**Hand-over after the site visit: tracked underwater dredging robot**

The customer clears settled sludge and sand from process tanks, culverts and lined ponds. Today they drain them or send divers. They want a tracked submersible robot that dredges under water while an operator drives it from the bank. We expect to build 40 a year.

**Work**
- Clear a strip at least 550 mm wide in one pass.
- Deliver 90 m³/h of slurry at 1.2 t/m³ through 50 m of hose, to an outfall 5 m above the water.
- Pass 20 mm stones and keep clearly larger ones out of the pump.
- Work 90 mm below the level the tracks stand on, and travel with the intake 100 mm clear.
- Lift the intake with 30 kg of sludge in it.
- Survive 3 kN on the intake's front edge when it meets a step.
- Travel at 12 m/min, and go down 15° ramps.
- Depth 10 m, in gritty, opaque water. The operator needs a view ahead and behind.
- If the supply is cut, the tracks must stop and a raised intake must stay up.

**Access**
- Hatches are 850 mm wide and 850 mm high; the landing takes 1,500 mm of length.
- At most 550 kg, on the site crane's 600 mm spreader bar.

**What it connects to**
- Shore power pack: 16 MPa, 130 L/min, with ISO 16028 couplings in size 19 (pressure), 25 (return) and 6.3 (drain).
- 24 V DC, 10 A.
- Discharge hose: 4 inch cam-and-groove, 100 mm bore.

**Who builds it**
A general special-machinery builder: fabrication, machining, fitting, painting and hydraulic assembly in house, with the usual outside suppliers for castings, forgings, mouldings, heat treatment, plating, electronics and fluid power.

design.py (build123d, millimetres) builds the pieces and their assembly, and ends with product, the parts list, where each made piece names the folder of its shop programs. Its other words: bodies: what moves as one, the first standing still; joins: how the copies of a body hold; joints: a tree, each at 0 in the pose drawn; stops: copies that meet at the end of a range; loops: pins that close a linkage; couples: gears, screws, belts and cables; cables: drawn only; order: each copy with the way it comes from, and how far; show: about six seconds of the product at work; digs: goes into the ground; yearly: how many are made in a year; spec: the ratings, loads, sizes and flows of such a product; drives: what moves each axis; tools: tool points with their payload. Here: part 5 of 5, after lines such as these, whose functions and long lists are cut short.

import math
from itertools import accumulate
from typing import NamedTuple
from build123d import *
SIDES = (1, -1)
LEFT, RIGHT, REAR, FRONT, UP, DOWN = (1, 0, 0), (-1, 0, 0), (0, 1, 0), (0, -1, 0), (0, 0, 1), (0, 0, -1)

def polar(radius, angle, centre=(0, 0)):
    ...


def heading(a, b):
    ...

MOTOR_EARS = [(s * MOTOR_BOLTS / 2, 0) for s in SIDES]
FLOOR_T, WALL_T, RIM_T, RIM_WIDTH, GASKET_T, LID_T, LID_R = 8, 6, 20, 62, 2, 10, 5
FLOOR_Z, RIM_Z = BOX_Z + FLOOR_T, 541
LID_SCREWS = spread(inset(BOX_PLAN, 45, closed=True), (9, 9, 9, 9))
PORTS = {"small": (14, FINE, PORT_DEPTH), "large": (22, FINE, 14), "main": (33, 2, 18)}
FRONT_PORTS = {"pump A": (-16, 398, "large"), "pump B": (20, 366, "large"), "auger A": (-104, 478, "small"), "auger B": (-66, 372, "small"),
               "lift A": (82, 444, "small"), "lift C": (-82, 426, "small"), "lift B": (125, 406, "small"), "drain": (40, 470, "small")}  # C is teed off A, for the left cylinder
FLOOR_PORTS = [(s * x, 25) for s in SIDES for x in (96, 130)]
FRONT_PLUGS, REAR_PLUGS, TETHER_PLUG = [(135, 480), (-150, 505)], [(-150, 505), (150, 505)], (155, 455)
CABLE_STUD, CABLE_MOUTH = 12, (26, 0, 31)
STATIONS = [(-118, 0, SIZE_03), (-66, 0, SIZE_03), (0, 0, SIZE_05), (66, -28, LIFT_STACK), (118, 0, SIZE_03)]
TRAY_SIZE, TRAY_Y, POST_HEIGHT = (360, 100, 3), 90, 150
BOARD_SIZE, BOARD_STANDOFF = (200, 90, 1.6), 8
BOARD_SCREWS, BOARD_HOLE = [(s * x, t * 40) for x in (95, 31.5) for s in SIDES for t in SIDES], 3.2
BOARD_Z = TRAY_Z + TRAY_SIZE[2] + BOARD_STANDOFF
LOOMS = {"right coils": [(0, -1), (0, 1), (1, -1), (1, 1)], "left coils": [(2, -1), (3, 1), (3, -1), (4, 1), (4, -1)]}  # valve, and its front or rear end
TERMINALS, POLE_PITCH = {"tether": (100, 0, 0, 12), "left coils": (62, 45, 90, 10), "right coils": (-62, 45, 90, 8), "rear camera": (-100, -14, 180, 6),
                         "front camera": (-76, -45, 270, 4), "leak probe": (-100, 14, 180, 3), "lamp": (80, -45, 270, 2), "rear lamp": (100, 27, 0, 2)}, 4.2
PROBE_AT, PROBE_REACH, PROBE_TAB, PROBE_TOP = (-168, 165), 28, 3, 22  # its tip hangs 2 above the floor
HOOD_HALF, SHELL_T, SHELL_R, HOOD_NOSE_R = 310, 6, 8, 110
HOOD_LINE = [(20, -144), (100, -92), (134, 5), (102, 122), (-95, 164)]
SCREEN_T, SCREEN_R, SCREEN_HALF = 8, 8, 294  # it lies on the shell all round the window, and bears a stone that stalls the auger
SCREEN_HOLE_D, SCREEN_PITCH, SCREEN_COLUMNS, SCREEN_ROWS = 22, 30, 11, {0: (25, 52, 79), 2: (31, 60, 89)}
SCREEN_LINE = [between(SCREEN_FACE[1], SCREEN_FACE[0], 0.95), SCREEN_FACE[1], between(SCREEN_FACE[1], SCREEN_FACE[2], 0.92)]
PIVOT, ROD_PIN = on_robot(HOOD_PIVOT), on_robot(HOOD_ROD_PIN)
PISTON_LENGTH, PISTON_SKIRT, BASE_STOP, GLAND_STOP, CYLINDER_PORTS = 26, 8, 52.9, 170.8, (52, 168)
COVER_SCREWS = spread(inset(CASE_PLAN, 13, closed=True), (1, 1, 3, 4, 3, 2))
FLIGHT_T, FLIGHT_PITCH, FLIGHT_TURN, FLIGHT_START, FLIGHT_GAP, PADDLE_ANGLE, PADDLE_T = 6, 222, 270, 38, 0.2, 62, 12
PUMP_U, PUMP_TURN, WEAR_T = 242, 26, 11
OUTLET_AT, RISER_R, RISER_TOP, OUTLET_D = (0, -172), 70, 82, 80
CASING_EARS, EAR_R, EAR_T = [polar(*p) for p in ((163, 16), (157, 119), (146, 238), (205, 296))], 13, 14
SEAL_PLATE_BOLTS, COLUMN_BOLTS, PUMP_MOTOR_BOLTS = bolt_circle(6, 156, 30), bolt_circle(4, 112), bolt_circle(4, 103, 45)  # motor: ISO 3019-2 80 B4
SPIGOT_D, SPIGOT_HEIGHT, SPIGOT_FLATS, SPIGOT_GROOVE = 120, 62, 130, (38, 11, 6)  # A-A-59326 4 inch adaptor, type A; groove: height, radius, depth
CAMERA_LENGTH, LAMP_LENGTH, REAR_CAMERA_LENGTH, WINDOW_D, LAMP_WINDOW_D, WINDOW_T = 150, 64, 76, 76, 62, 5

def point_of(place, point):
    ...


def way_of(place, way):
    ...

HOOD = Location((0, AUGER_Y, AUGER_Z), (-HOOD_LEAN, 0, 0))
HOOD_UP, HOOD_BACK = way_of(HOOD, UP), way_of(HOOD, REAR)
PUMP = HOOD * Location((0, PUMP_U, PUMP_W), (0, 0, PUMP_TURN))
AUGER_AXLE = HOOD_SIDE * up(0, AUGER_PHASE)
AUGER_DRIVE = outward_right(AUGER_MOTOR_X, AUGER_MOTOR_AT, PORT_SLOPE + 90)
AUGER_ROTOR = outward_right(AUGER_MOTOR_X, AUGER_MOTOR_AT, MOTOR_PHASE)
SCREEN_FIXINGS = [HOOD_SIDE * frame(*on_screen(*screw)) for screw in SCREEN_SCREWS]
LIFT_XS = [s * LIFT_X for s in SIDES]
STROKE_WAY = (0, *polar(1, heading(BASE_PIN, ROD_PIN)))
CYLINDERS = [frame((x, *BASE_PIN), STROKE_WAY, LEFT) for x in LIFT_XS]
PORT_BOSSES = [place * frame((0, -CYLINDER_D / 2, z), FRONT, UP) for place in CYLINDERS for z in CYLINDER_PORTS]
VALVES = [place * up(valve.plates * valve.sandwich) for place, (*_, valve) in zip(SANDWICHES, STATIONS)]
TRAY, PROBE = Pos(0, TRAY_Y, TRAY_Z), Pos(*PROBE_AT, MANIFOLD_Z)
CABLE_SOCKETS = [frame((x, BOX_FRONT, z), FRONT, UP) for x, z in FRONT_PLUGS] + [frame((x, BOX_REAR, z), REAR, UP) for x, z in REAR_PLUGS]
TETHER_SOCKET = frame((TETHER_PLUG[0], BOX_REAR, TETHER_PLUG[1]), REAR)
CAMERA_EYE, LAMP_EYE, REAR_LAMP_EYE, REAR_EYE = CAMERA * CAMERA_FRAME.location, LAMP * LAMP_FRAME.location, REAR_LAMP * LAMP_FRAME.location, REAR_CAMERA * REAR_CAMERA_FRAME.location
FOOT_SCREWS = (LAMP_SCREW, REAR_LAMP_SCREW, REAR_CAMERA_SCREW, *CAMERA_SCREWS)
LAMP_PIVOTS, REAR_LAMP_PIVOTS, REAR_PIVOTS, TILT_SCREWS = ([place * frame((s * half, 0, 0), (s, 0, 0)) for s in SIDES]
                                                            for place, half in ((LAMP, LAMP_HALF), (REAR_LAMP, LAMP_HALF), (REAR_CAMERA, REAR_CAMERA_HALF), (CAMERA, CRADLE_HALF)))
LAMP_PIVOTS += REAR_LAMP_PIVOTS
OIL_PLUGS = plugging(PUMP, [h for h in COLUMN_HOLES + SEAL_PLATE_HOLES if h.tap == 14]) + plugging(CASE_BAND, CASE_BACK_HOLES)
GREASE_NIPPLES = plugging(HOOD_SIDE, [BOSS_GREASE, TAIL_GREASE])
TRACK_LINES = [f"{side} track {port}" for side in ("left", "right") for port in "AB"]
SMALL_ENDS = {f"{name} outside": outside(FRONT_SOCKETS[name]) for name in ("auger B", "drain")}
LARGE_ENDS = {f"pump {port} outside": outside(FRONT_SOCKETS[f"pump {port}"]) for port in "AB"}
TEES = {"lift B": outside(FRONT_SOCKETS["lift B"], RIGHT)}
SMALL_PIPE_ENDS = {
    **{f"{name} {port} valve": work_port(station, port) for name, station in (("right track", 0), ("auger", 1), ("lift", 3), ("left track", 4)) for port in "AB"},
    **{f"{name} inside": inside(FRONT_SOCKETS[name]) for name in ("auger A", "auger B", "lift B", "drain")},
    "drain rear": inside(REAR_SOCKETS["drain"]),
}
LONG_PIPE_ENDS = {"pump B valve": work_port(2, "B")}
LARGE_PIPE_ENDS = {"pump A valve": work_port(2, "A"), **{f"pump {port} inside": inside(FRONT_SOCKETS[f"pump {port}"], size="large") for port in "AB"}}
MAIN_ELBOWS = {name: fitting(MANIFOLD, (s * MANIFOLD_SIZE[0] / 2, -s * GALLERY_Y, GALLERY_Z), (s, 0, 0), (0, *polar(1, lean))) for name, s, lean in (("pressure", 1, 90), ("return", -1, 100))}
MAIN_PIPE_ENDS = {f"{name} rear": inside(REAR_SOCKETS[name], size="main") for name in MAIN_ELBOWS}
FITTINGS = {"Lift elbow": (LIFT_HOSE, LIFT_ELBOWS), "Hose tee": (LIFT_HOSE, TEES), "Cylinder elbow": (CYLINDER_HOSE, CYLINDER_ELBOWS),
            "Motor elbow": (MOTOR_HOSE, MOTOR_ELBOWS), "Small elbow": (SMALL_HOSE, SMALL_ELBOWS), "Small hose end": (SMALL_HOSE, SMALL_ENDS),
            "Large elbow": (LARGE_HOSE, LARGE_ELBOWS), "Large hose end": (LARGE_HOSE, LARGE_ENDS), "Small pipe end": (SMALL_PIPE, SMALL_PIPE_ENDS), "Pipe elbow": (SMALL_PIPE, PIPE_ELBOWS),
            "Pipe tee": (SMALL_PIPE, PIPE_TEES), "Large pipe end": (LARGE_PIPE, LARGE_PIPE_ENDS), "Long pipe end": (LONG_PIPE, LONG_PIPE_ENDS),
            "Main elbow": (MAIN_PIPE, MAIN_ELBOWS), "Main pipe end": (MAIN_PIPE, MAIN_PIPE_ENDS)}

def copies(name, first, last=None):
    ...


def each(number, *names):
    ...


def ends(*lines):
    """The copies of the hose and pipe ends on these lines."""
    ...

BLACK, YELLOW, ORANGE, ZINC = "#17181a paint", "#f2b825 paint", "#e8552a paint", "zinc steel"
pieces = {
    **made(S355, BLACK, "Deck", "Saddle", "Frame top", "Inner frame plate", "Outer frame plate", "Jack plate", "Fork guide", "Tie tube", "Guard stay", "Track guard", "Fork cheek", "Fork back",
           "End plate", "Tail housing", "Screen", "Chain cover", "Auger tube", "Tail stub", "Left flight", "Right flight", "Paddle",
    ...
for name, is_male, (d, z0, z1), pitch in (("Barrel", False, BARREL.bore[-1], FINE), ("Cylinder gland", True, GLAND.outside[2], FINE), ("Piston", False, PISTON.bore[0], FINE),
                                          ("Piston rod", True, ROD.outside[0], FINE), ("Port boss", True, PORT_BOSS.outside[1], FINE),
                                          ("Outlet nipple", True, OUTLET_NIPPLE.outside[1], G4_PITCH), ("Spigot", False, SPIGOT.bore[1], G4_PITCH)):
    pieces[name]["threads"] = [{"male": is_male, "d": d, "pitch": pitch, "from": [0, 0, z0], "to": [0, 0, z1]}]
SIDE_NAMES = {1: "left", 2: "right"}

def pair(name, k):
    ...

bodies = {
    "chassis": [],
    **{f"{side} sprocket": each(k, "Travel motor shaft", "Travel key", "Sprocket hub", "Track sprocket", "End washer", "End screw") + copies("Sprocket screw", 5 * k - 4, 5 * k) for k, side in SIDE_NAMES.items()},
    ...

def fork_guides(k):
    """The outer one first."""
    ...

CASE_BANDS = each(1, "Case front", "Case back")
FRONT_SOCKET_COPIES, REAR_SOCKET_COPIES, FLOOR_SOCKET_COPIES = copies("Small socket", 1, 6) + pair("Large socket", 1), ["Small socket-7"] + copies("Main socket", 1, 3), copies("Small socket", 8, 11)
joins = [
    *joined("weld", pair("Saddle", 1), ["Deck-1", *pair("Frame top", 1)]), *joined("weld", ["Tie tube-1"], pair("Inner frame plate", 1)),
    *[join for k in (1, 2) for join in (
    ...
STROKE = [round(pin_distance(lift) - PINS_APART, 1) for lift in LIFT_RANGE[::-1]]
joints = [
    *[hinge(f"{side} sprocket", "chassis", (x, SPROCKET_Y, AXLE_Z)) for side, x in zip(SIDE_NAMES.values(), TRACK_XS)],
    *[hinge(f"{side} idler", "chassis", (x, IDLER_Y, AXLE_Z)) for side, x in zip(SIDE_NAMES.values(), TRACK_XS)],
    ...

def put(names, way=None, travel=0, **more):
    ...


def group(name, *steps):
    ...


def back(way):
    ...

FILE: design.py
def one_by_one(names, way, travel):
    return [put(name, way, travel) for name in names]


def from_both_ends(k, names, travel):
    """Into a wheel on the left (first of a pair) or the right; the first of each pair is on the outer side."""
    return [put([f"{name}-{2 * k - 1 + j}" for name in row], way, travel) for row in names[1] for j, way in enumerate((names[0], back(names[0])))]


def wheel(kind, k, out):
    rings = [f"{kind} bearing inner", f"{kind} bearing outer"]
    return group(f"{kind.lower()} {k}", put(f"{kind}-{k}"), put(f"{kind} axle-{k}", out, 120), *from_both_ends(k, (out, [rings, [f"{kind} sleeve"], [f"{kind} seal"]]), 60))


def screwed_in(*lines, via=()):
    """Hose and pipe ends, each along its port after the moves that bring it there."""
    return [put(ends(line), path=[way_of(places[line], (0, 0, PORTS[end.port][2] + 5 if via else 30)), *via]) for line in lines for end, places in FITTINGS.values() if line in places]


def reached(name, points, lift, way):
    """Screws under an overhang come in from the side."""
    return [put(f"{name}-{k}", path=[way_of(PUMP, (0, 0, lift)), way_of(PUMP, (*polar(150, way + heading((0, 0), p)), 0))]) for k, p in enumerate(points, 1)]


def track_unit(k, out):
    first_roller = 3 * k - 2
    return [
        *[step for r in range(first_roller, first_roller + 3) for step in (wheel("Roller", r, out), put(f"@roller {r}", DOWN, 100), put(pair("Roller shim", r), DOWN, 60), *from_both_ends(r, (out, [["Roller screw"]]), 40))],
        put(f"Jack nut-{k}", FRONT, 60), put(f"Jack screw-{k}", FRONT, 90),
        group(f"fork {k}", put(f"Fork back-{k}"), put(f"Fork cheek-{2 * k - 1}", LEFT, 30), put(f"Fork cheek-{2 * k}", RIGHT, 30),
              wheel("Idler", k, out), put(f"@idler {k}", FRONT, 200), put(f"Idler bolt-{k}", back(out), 160), put(f"Idler washer-{k}", out, 40), put(f"Idler nut-{k}", out, 40)),
        put(f"@fork {k}", FRONT, 200), *[put(f"Fork shim-{2 * k - 1 + j}", path=[[0, 115, 0], [15 * t, 0, 0], [0, 0, -200]]) for j, t in enumerate(SIDES)],
        *[put(pair(name, 2 * k - 1 + j), way, 26) for name in ("Fork washer", "Fork screw") for j, way in enumerate((LEFT, RIGHT))],
        put(each(k, "Travel motor", "Travel motor shaft"), path=[[-7 * out[0], 0, 0], [0, 0, -200]]), put(pair("Motor screw", k), out, 120),
        put(pair("Motor nut", k), path=[[-20 * out[0], 0, 0], [0, 0, -200]]),
        put(f"Travel key-{k}", (0, out[0], 0), 12), put(f"Sprocket hub-{k}", out, 120), put(f"Track sprocket-{k}", out, 120), put(copies("Sprocket screw", 5 * k - 4, 5 * k), out, 100),
        put(f"End washer-{k}", out, 100), put(f"End screw-{k}", out, 100),
        put(f"Track-{k}", in_place="wound"),  # it is endless: levered on with the fork slid back, then tensioned by the jack screw
        put(f"Track guard-{k}", out, 30), put(copies("Guard washer", 4 * k - 3, 4 * k), out, 20), put(copies("Guard screw", 4 * k - 3, 4 * k), out, 30),
    ]


def arm(k):
    outer, inner = (LEFT, RIGHT) if k == 1 else (RIGHT, LEFT)
    return [group(f"arm {k}", put(f"Arm side-{2 * k - 1}"), *one_by_one(each(k, "Arm top", "Arm floor", "Arm sleeve") + [f"Arm side-{2 * k}"], outer, 60)), put(f"@arm {k}", way_of(HOOD, (0, 1, 1)), 120),
            put(f"Lug tie-{k}", way_of(HOOD, (0, -0.3, 1)), 100),
            group(f"lug {k}", put(f"Lug-{2 * k - 1}"), put(f"Lug web-{k}", outer, 50), put(f"Lug-{2 * k}", outer, 50)), put(f"@lug {k}", HOOD_UP, 100)]


def cylinder(k, side):
    ports = way_of(CYLINDERS[0], FRONT)
    return group(f"cylinder {k}", put(f"Barrel-{k}"), put(f"Cylinder base-{k}", back(STROKE_WAY), 40), put(pair("Port boss", k), ports, 20), put(f"Pivot bush-{k + 2}", LEFT, 60),
                 group(f"rod {k}", put(f"Piston rod-{k}"), put(f"Rod eye-{k}", STROKE_WAY, 20), put(f"Eye bush-{k}", LEFT, 40),
                       group(f"gland {k}", put(f"Cylinder gland-{k}"), put(f"Rod seal-{k}", back(STROKE_WAY), 50), put(f"Wiper-{k}", STROKE_WAY, 20),
                             *one_by_one(each(k, "Back-up ring", "Gland O-ring"), back(STROKE_WAY), 30)),
                       put(f"@gland {k}", back(STROKE_WAY), 170),
                       group(f"piston {k}", put(f"Piston-{k}"), put(f"Piston O-ring-{k}", STROKE_WAY, 20), put(f"Piston seal-{k}", back(STROKE_WAY), 30)), put(f"@piston {k}", back(STROKE_WAY), 50)),
                 put(f"@rod {k}", STROKE_WAY, 160), *screwed_in(f"{side} base", f"{side} rod"))


def pinned(k, bolt, out, reach=48):
    return [put(bolt, out, 130), *[put(f"{name}-{k}", path=[[-reach * out[0], 0, 0], [0, 0, 350]]) for name in ("Pivot washer", "Pivot nut")]]


HOOD_DOWN, PUMP_LEFT = back(HOOD_UP), way_of(PUMP, LEFT)
order = [
    put("Deck-1"), put(pair("Saddle", 1), DOWN, 30),
    *[step for k, out in ((1, LEFT), (2, RIGHT)) for step in (
        group(f"frame {k}", put(f"Inner frame plate-{k}"), put(f"Frame top-{k}", UP, 80), put(f"Outer frame plate-{k}", out, 30), put(fork_guides(k)[0], out, 30), put(fork_guides(k)[1], back(out), 30),
              put(pair("Guard stay", k) + [f"Jack plate-{k}"], UP, 120)),
        put(f"@frame {k}", DOWN, 80))],
    put("Tie tube-1", DOWN, 120),
    *track_unit(1, LEFT), *track_unit(2, RIGHT), *screwed_in(*[f"{line} motor" for line in TRACK_LINES]),
    group("box", put("Floor-1"), put("Valve plate-1", UP, 30), put(FLOOR_SOCKET_COPIES, UP, 40), put("Front wall-1", UP, 40), put(FRONT_SOCKET_COPIES, FRONT, 40), put("Rear wall-1", REAR, 260),
          put(REAR_SOCKET_COPIES + pair("Rear eye", 1), REAR, 40), put("Box rim-1", UP, 30), put(pair("Inner bracket", 1), FRONT, 30), put(pair("Outer bracket", 1), FRONT, 30), put(pair("Bracket cap", 1), UP, 80),
          put(pair("Pin boss", 1), FRONT, 60)),
    put("@box", UP, 100), put(copies("Sealing washer", 1, 6), UP, 260), put(copies("Deck screw", 1, 6), UP, 280),
    put("Drain plug-1", DOWN, 20), *screwed_in(*[f"{line} below" for line in TRACK_LINES], via=[(0, -320, 0)]),
    *screwed_in(*[f"{line} inside" for line in TRACK_LINES], via=[(0, 30, 0), (0, 0, 260)]),
    *screwed_in(*[f"{line} inside" for line in sorted(FRONT_PORTS, key=lambda line: FRONT_PORTS[line][1])], via=[(0, 60, 0), (0, 0, 260)]),
    *screwed_in("drain rear", via=[(0, -60, 0), (60, 0, 0), (0, 0, 200)]), *screwed_in(*MAIN_PIPE_ENDS, via=[(0, -60, 0), (0, 0, 200)]),
    group("manifold", put("Manifold-1"), put("Gallery plug-1", RIGHT, 20), put("Gallery plug-2", LEFT, 20),
          *screwed_in(*MAIN_ELBOWS, *[line for line in (*SMALL_PIPE_ENDS, *LARGE_PIPE_ENDS, *LONG_PIPE_ENDS) if line.endswith(" valve")])),
    put("@manifold", UP, 250), put(copies("Manifold screw", 1, 4), UP, 250), put(each(1, "Relief valve", "Flow valve", "Holding valve") + pair("Counterbalance valve", 1), UP, 160),
    put([*pair("Travel valve", 1), "Reversing valve-1"], path=[[0, 0, 2], [0, -40, 0], [0, 0, 120]]), put(each(1, "Pump valve", "Port relief valve"), UP, 120), put("Lift valve-1", UP, 120),
    put(copies("Valve screw", 1, 12) + copies("Lift valve screw", 1, 4) + copies("Pump valve screw", 1, 4), UP, 160),
    put("Leak probe-1", UP, 250), put(["Probe screw-1", *copies("Tray post", 1, 4)], UP, 250),
    put("Tray-1", UP, 100), put(copies("Tray screw", 1, 4) + copies("Board standoff", 1, len(BOARD_SCREWS)), UP, 100), put("Driver board-1", UP, 80), put(copies("Board screw", 1, len(BOARD_SCREWS)), UP, 80),
    put(pair("Cable socket", 1) + ["Needle valve-1"], FRONT, 30), put([*copies("Cable socket", 3, 4), *each(1, "Tether socket", "Drain coupling", "Tether coupling", "Return coupling", "Vent valve")], REAR, 30),
    *screwed_in("needle valve", *SMALL_ENDS, *LARGE_ENDS, "lift A", "lift C", *TEES),
    group("hood", put("Hood shell-1"),
          group("case", put("Right wall-1"), put("Bearing boss-1", LEFT, 60), *one_by_one(CASE_BANDS + ["Case rim-1"], RIGHT, 60)), put("@case", RIGHT, 60), put("End rim-1", LEFT, 30),
          put(pair("Chamber side", 1), HOOD_BACK, 60), put("Chamber floor-1", HOOD_BACK, 250), put("Pump seat-1", HOOD_UP, 60), *arm(1), *arm(2), put(pair("Pivot bush", 1), LEFT, 60),
          put("Screen-1", turn={"at": point_of(HOOD, (-HOOD_HALF, SCREEN_LINE[0][0] - SCREEN_T, 0)), "axis": HOOD_UP, "angle": -25}, path=[[40, 0, 0], way_of(HOOD, (0, -300, 0))]),
          *[put(f"Screen {name}-{k}", path=[way_of(place, (0, 0, 35)), way_of(HOOD, (0, -260, 0))]) for name in ("washer", "screw") for k, place in enumerate(SCREEN_FIXINGS, 1)],
          *[put(f"Screen nut-{k}", way_of(place, DOWN), 300) for k, place in enumerate(SCREEN_FIXINGS, 1)], *one_by_one(pair("Drive seal", 1), LEFT, 40),
          put("Grease nipple-1", path=[way_of(GREASE_NIPPLES[0], (0, 0, 30)), way_of(HOOD, (0, -260, 0))]),
          group("auger", put("Auger tube-1"), put("Paddle-1", way_of(HOOD, (0, *polar(1, PADDLE_ANGLE))), 20), put("Left flight-1", LEFT, 260), put("Right flight-1", RIGHT, 260),
                put("Drive stub-1", RIGHT, 80), put("Tail stub-1", LEFT, 80), put("Drive sleeve-1", RIGHT, 110), put("Tail sleeve-1", LEFT, 50)),
          put("@auger", turn={"at": tuple(HOOD.position), "axis": LEFT, "angle": -60}, path=[[100, 0, 0], [0, -300, 60]]),
          put(each(1, "Drive bearing inner", "Drive bearing outer"), RIGHT, 100), put("Drive circlip-1", RIGHT, 100),
          group("tail", put("Tail housing-1"), *one_by_one(pair("Tail seal", 1), RIGHT, 30), put("Grease nipple-2", way_of(GREASE_NIPPLES[1], UP), 15)), put("@tail", LEFT, 60),
          put(each(1, "Tail bearing inner", "Tail bearing outer"), LEFT, 40), put(["Tail cap-1", *pair("End dowel", 1)], LEFT, 20), put("End plate-1", LEFT, 20),
          put(copies("End plate washer", 1, 6) + copies("Housing washer", 1, 4), LEFT, 20), put(copies("End plate spring washer", 1, 6) + copies("Housing spring washer", 1, 4), LEFT, 20),
          put(copies("End plate screw", 1, 6) + copies("Housing bolt", 1, 4), LEFT, 40),
          *[put(f"Oil plug-{k}", way_of(OIL_PLUGS[k - 1], UP), 20) for k in (7, 8)],
          group("auger drive", put("Motor slide-1"), put("Slide O-ring-1", LEFT, 20), put("Slide O-ring-2", RIGHT, 20), put(each(1, "Auger motor", "Auger motor shaft"), LEFT, 80),
                *[put(f"Auger motor screw-{k}", path=[[31, 0, 0], way_of(AUGER_DRIVE, (*ear, 0))]) for k, ear in enumerate(MOTOR_EARS, 1)]),
          put("@auger drive", path=[[34, 0, 0], way_of(HOOD, (0, *polar(14, 93))), [20, 0, 0], way_of(HOOD, (0, *polar(260, 62)))]),
          *[put(f"Slide {name}-{k}", path=[[27, 0, 0], way_of(AUGER_DRIVE, (*polar(300, way), 0))]) for name in ("stud", "washer", "nut") for k, way in enumerate((40, 90, 140, 300), 1)],
          put("Auger key-1", path=[way_of(AUGER_AXLE, (6, 0, 0)), [-80, 0, 0]]), put("Motor key-1", path=[way_of(AUGER_ROTOR, (6, 0, 0)), [-80, 0, 0]]),
          put(each(1, "Auger sprocket", "Motor sprocket"), RIGHT, 90), put(copies("End washer", 3, 4), RIGHT, 40), put(copies("End screw", 3, 4), RIGHT, 50), put("Chain-1", in_place="wound"),  # closed by a connecting link
          put("Cover gasket-1", RIGHT, 20), put("Chain cover-1", RIGHT, 20), put(copies("Cover washer", 1, len(COVER_SCREWS)), RIGHT, 10), put(copies("Cover screw", 1, len(COVER_SCREWS)), RIGHT, 30),
          group("pump", put("Column-1"), put("Seal seat-2", HOOD_DOWN, 50), put("Column O-ring-1", HOOD_DOWN, 20), put("Motor O-ring-1", HOOD_UP, 20),
                group("pump shaft", put("Pump shaft-1"), put(each(1, "Pump bearing inner", "Pump bearing outer"), HOOD_DOWN, 140), put("Bearing spacer-1", HOOD_UP, 100),
                      put(each(2, "Pump bearing inner", "Pump bearing outer"), HOOD_UP, 70),
                      put("Coupling key-1", PUMP_LEFT, 30)),
                put("@pump shaft", HOOD_UP, 260), put("Pump circlip-1", HOOD_UP, 90), put("Seal rotor-1", HOOD_DOWN, 100),
                group("seal plate", put("Seal plate-1"), put("Seal seat-1", HOOD_UP, 40), put("Casing O-ring-1", HOOD_DOWN, 20), *[put(f"Oil plug-{k}", way_of(OIL_PLUGS[k - 1], UP), 20) for k in (5, 6)]),
                put("@seal plate", HOOD_DOWN, 90), *reached("Column screw", COLUMN_BOLTS, 26, 0), put("Impeller shim-1", HOOD_DOWN, 40), put("Impeller key-1", PUMP_LEFT, 10),
                group("casing", put("Pump casing-1"), put("Outlet nipple-1", HOOD_UP, 30)), put("@casing", HOOD_DOWN, 110),
                put(copies("Seal plate screw", 1, 6), HOOD_UP, 60), put("Impeller-1", HOOD_DOWN, 70), put("End washer-5", HOOD_DOWN, 40), put("End screw-5", HOOD_DOWN, 50),
                put("Spigot gasket-1", HOOD_UP, 20), put("Spigot-1", HOOD_UP, 30), put("Coupling-1", HOOD_UP, 90),
                group("pump motor", put(each(1, "Pump motor", "Pump motor shaft")), put("Coupling key-2", PUMP_LEFT, 60)), put("@pump motor", HOOD_UP, 60), *reached("Pump motor bolt", PUMP_MOTOR_BOLTS, 30, 0),
                *[step for k, way in ((1, PUMP_LEFT), (2, back(PUMP_LEFT))) for step in (
                    put(pair("Oil plug", k) + [f"Eye screw-{k}"], way, 30), put(f"Shackle-{k}", way, 40), put(f"Shackle bolt-{k}", way_of(PUMP, FRONT), 60), put(f"Shackle nut-{k}", way_of(PUMP, REAR), 40))]),
          put("Wear plate-1", HOOD_UP, 250), put("Wear plate O-ring-1", HOOD_UP, 250), put("@pump", HOOD_UP, 250), put(copies("Pump screw", 1, len(CASING_EARS)), HOOD_UP, 120),
          *screwed_in("pump A motor", "pump B motor", "pump drain", "auger A motor", "auger B motor")),
    put("@hood", FRONT, 400), *pinned(1, "Pivot bolt-1", LEFT), *pinned(2, "Pivot bolt-2", RIGHT),
    *[step for k, side in SIDE_NAMES.items() for step in (cylinder(k, side), put(f"@cylinder {k}", (0, -0.5, 1), 250))],
    *pinned(3, "Base bolt-1", LEFT), *pinned(4, "Base bolt-2", RIGHT), *pinned(5, "Eye bolt-1", LEFT, 29), *pinned(6, "Eye bolt-2", LEFT, 29),
    put("Lid gasket-1", UP, 150), put("Lid-1", UP, 150), put(copies("Lid screw", 1, len(LID_SCREWS) - len(FOOT_SCREWS)), UP, 40),
    group("lamp foot", put("Ring foot-1"), put("Lamp stirrup-1", UP, 10)), put("@lamp foot", UP, 30), group("rear foot", put("Ring foot-2"), put("Camera stirrup-1", UP, 10)), put("@rear foot", UP, 30),
    group("rear lamp foot", put("Ring foot-3"), put("Lamp stirrup-2", UP, 10)), put("@rear lamp foot", UP, 30),
    put("Camera cradle-1", UP, 30), put(copies("Foot screw", 1, len(FOOT_SCREWS)), UP, 40),
    put(each(1, "Lamp", "Lamp window") + copies("Lamp lens", 1, 6), UP, 100), put(each(2, "Lamp", "Lamp window") + copies("Lamp lens", 7, 12), UP, 100), put(each(1, "Rear camera", "Rear camera window"), UP, 100),
    put(each(1, "Front camera", "Camera window", "Camera lens ring", "Camera lens") + copies("Camera emitter", 1, 4), UP, 100),
    *[put(f"{name}-{k}", way_of(place, UP), 20) for name, places in (("Tilt screw", TILT_SCREWS), ("Lamp stud", LAMP_PIVOTS), ("Camera stud", REAR_PIVOTS), ("Tilt nut", LAMP_PIVOTS + REAR_PIVOTS))
      for k, place in enumerate(places, 1)],
    *[put(f"Cable plug-{k}", path=[[0, -15, 0], [0, 0, RIM_Z + RIM_T - z], [0, -500, 0]]) for k, (_, z) in enumerate(FRONT_PLUGS, 1)], put(copies("Cable plug", 3, 4), REAR, 20),
    put("Front sling-1", in_place="threaded"), put("Rear sling-1", in_place="threaded"),
]


def body_of(copy):
    return next((name for name, members in bodies.items() if copy in members), "chassis")


def fitting_on(line):
    return next((piece, end, places[line]) for piece, (end, places) in FITTINGS.items() if line in places)


def mouth(line, branch=False):
    """Where a hose or pipe leaves its end: body, point and way."""
    piece, end, place = fitting_on(line)
    point, way = ((end.reach, 0, end.height), LEFT) if branch or "elbow" in piece else ((0, 0, end.height + end.reach if "tee" in piece else end.length), UP)
    return body_of(ends(line)[0]), point_of(place, point), way_of(place, way)


def terminal(name, aside=0):
    x, y, way, _ = TERMINALS[name]
    return "chassis", (*polar(aside, way - 90, (x, y + TRAY_Y)), BOARD_Z + BOARD_SIZE[2] + 5), (*polar(1, way), 0)


def outlet(place, point, way=UP):
    return "chassis", point_of(place, point), way_of(place, way)


def run(d, start, end, *via, finish="black rubber"):
    """A cable between two mouths, in smooth arcs through points, of which the later half move with its end."""
    stops = [start, *[p if isinstance(p[0], str) else ((start, end)[2 * k >= len(via)][0], p, None) for k, p in enumerate(via)], (*end[:2], back(end[2]))]
    spans = [(Vector(b[1]) - Vector(a[1])).normalized() for a, b in zip(stops, stops[1:])]
    ways = [Vector(way or spans[k - 1] + spans[k]).normalized() for k, (_, _, way) in enumerate(stops)]
    arc_end = lambda way, span: 2 * way.dot(span) * span - way
    return {"d": d, "finish": finish, "through": [(body, point, way or tuple((arc_end(ways[k - 1], spans[k - 1]) + arc_end(ways[k + 1], spans[k])).normalized()))
                                                  for k, (body, point, way) in enumerate(stops)]}


def hose(start, end, branch=False, **more):
    return run(fitting_on(end)[1].line_d, mouth(start, branch), mouth(end), *ROUTES.get(end, []), **more)


def pipe(start, end, branch=False):
    return hose(start, end, branch, finish=ZINC)


def coil_lead(loom, k):
    """The rear coils' leads pass between the valves; a plug that hangs behind its sandwich plate is entered from the side."""
    station, end = LOOMS[loom][k]
    (x, _, valve), place = STATIONS[station], VALVES[station]
    y, z = valve.plug
    start = terminal(loom, (k - (len(LOOMS[loom]) - 1) / 2) * POLE_PITCH)
    if end > 0 and z < 0:
        return run(4, start, outlet(place, (-13, y, z), RIGHT), *[outlet(place, (-27, v, z), REAR) for v in (-y - 14, y - 14)])
    via = [outlet(place, (-math.copysign(23, x), v, z), REAR) for v in (-y - 14, -10) if end > 0]
    return run(4, start, outlet(place, (0, end * y - 14, z), FRONT), *ROUTES.get((station, end), []), *via)


ROUTES = {  # points on the way to each end
    # the pipes between fittings that face each other are bowed, and spring by as much as the welded box strays
    "auger B inside": [(-66, 110, 346)],
    "pump A inside": [(-8, 110, 442)],
    "pump B inside": [(20, 92, 354)],
    **{f"{line} motor": [(x, 206, 247)] for line, (x, _) in zip(TRACK_LINES, FLOOR_PORTS)},
    "drain rear": [(-10, 100, 471), (-140, 140, 466), (-226, 270, 440)],
    "auger A motor": [(-57, -274, 369), (-59, -325, 382)],
    "auger B motor": [(-62, -205, 334), (-67, -306, 361)],
    "pump A motor": [(-45, -190, 376), (-124, -284, 415), (-111, -336, 519)],
    "pump B motor": [(44, -195, 353), (112, -267, 387), (119, -249, 505)],
    "pump drain": [(39, -145, 453), (46, -194, 420), (84, -257, 416), (116, -293, 496)],
    "left base": [(56, -95, 435), ("chassis", (173, -147, 452), None)],  # slantwise through the bracket's chevron
    "left rod": [(103, -194, 397), (80, -306, 393)],
    "right base": [(-59, -92, 448), ("chassis", (-173, -146, 453), None)],
    "right rod": [(-21, -114, 421), (-133, -199, 398), (-124, -285, 391)],
    (4, 1): [(80, 172, 507)],  # the left track's rear coil: under the lift's front coil
    "tether": [(156, 230, 468), (150, 140, 503)],
    "leak probe": [(-140, 172, 470), (-135, 135, 511)],
    "lamp": [(175, 48, 604), (124, 15, 585), (134, -42, 582)],
    "front camera": [(-141, 75, 629), (-95, 45, 586), (-105, -40, 586)],
    "rear camera": [(-106, 351, 624), (-160, 381, 594), (-154, 448, 584)],
    "rear camera inside": [(-158, 330, 505), (-152, 130, 505)],
    "rear lamp": [(175, 362, 604), (124, 395, 585), (134, 452, 584)],
    "rear lamp inside": [(154, 330, 505), (141, 158, 505)],  # between the left track's valve and the tether's lead
}

# Supply, all through the tether (its grip is shackled to the rear eyes) from the station ashore, whose stop button drops the pump contactor and the 24 V, so that every spool springs to neutral:
#   24 V, 6 A: tether socket -> driver board, fused at 7.5 A -> eight proportional coils held to 0.8 A at most (one of each valve at a time) and the pump's of 1.25 A, each on a low-side MOSFET and its own lead
#   12 V, 2 A, converted on the board: two lamps and two cameras, each behind its own resettable fuse and on its own cable and plug; their video goes ashore by two twisted pairs of the tether
#   5 V, 50 mA, regulated on the board from the 24 V, so that it outlives a short on the 12 V: controller, RS-485 link and leak probe, on whose signal the station stops the oil
# Hoses and pipes are listed as cables. The pipes, 12 x 1.5, 15 x 1.5 and 25 x 3, are bought bent and flanged, with their nuts; each hose to the hood is longer than its widest span over the lift's range
cables = [
    pipe("pressure", "pressure rear"), pipe("return", "return rear"), pipe("drain inside", "drain rear"), pipe("lift A inside", "lift C inside", branch=True),
    *[pipe(f"{line} valve", f"{line} inside") for line in TRACK_LINES + [f"{name} {port}" for name in ("auger", "pump", "lift") for port in "AB"]],
    *[hose(f"{line} below", f"{line} motor") for line in TRACK_LINES],
    hose("needle valve", "auger A motor"), hose("auger B outside", "auger B motor"), hose("drain outside", "pump drain"),
    *[hose(f"pump {port} outside", f"pump {port} motor") for port in "AB"],
    hose("lift C", "left base"), hose("lift A", "right base"), hose("lift B", "left rod"), hose("lift B", "right rod", branch=True),
    run(8, outlet(TETHER_SOCKET, (0, 0, -CABLE_STUD), DOWN), terminal("tether"), *ROUTES["tether"]),
    *[coil_lead(loom, k) for loom, coils in LOOMS.items() for k in range(len(coils))],
    run(4, outlet(PROBE, (PROBE_REACH, 0, PROBE_TOP)), terminal("leak probe"), *ROUTES["leak probe"]),
    *[cable for (name, eye, length), socket in zip((("lamp", LAMP_EYE, LAMP_LENGTH), ("front camera", CAMERA_EYE, CAMERA_LENGTH), ("rear camera", REAR_EYE, REAR_CAMERA_LENGTH),
                                                   ("rear lamp", REAR_LAMP_EYE, LAMP_LENGTH)), CABLE_SOCKETS)
      for cable in (run(7, outlet(eye, (0, 20, length)), outlet(socket, CABLE_MOUTH, LEFT), *ROUTES[name]),
                    run(5, outlet(socket, (0, 0, -CABLE_STUD), DOWN), terminal(name), *ROUTES.get(f"{name} inside", [])))],
]

product = {
    "name": "Tracked submersible dredging robot",
    "yearly": 40,
    "pieces": pieces,
    "bodies": bodies,
    "joins": joins,
    "joints": joints,
    "stops": [{"joint": f"{side} rod", "at": at, "between": each(k, "Piston", end)} for k, side in SIDE_NAMES.items() for at, end in zip(STROKE, ("Cylinder base", "Cylinder gland"))],
    "loops": [{"between": [f"{side} rod", "hood"], "at": (x, *ROD_PIN), "axis": LEFT} for side, x in zip(SIDE_NAMES.values(), LIFT_XS)],
    "couples": [*[{"follows": f"{side} idler", "drive": f"{side} sprocket", "between": each(k, "Idler", "Track sprocket"), "belt": f"Track-{k}"} for k, side in SIDE_NAMES.items()],
                *[{"follows": f"roller {r}", "drive": f"{side} sprocket", "between": [f"Roller-{r}", f"Track sprocket-{k}"], "belt": f"Track-{k}"} for k, side in SIDE_NAMES.items() for r in range(3 * k - 2, 3 * k + 1)],
                {"follows": "auger motor", "drive": "auger", "between": each(1, "Motor sprocket", "Auger sprocket"), "belt": "Chain-1"}],
    # Travel 6 L/min each, by its throttle; two 50/28 cylinders pull 21 kN each at 16 MPa on a lever of 104 to 145, and their throttle passes 4.4 L/min: 3 s up and 4.5 s down;
    # their port relief lets them push 10 kN each, so that the hood stalls unharmed on a stone in front of a track; auger 28 L/min through 13:15, its relief at 13 MPa;
    # pump 72 L/min, for which its motor needs 12.7 MPa, and some 100 m3/h of slurry, 3.5 m/s in the hose.
    # "brake" stands for oil that valves shut in: the track motors leak a little, so on a ramp the tracks creep until they get friction brakes.
    "drives": [*[{"joint": f"{side} sprocket", "by": each(k, "Travel motor", "Travel motor shaft"), "rated": 500, "peak": 540, "speed": 126, "brake": True} for k, side in SIDE_NAMES.items()],
               *[{"joint": f"{side} rod", "by": each(k, "Barrel", "Piston"), "rated": 20000, "peak": 21500, "speed": 20, "brake": True} for k, side in SIDE_NAMES.items()],
               {"joint": "auger", "by": each(1, "Auger motor", "Auger motor shaft"), "rated": 350, "peak": 390, "speed": 700},
               {"joint": "impeller", "by": each(1, "Pump motor", "Pump motor shaft"), "rated": 60, "peak": 65, "speed": 12960}],
    "tools": [{"on": "Hood shell-1", "at": tuple(HOOD.position), "payload_kg": 30}],  # a hood full of sludge, an estimate
    "digs": each(1, "Hood shell", "Right wall", "End plate", "End rim", "Left flight", "Right flight", "Case front", "Case back", "Case rim", "Cover gasket", "Chain cover"),
    "cables": cables,
    "order": order,
    "show": [{"move": {"lift": 8}, "seconds": 1}, {"move": {"lift": -8, "auger": 360, "impeller": 1440}, "seconds": 1.5},
             {"move": {"left sprocket": 180, "right sprocket": 180, "auger": 1440, "impeller": 5760}, "seconds": 2.5, "steady": True}, {"move": {"lift": 0, "auger": 1800}, "seconds": 1}],
    "spec": {
        "grams": 400000,
        "volts": 24,
        "loads": [*[{"in": barrel, "bar": 160} for barrel in pair("Barrel", 1)], {"in": "Manifold-1", "bar": 160}, {"in": "Pump casing-1", "bar": 3.5},
                  {"on": "Hood shell-1", "newtons": 3000, "way": REAR, "at": point_of(HOOD, (0, *HOOD_LINE[0]))}],
        "flows": [{"of": "hydraulic oil", "bar": 160, "in": point_of(PORT_BOSSES[2 * k + j], (0, 0, 1)), "out": point_of(CYLINDERS[k], (0, 21, z)), "bore": 5} for k in range(2) for j, z in enumerate(CYLINDER_PORTS)]
        + [{"of": "water", "bar": 3.5, "in": point_of(PUMP, (30, 0, -WEAR_T / 2)), "out": point_of(PUMP, (*OUTLET_AT, RISER_TOP + SPIGOT_HEIGHT - 10)), "bore": SCREEN_HOLE_D}],
    },
}
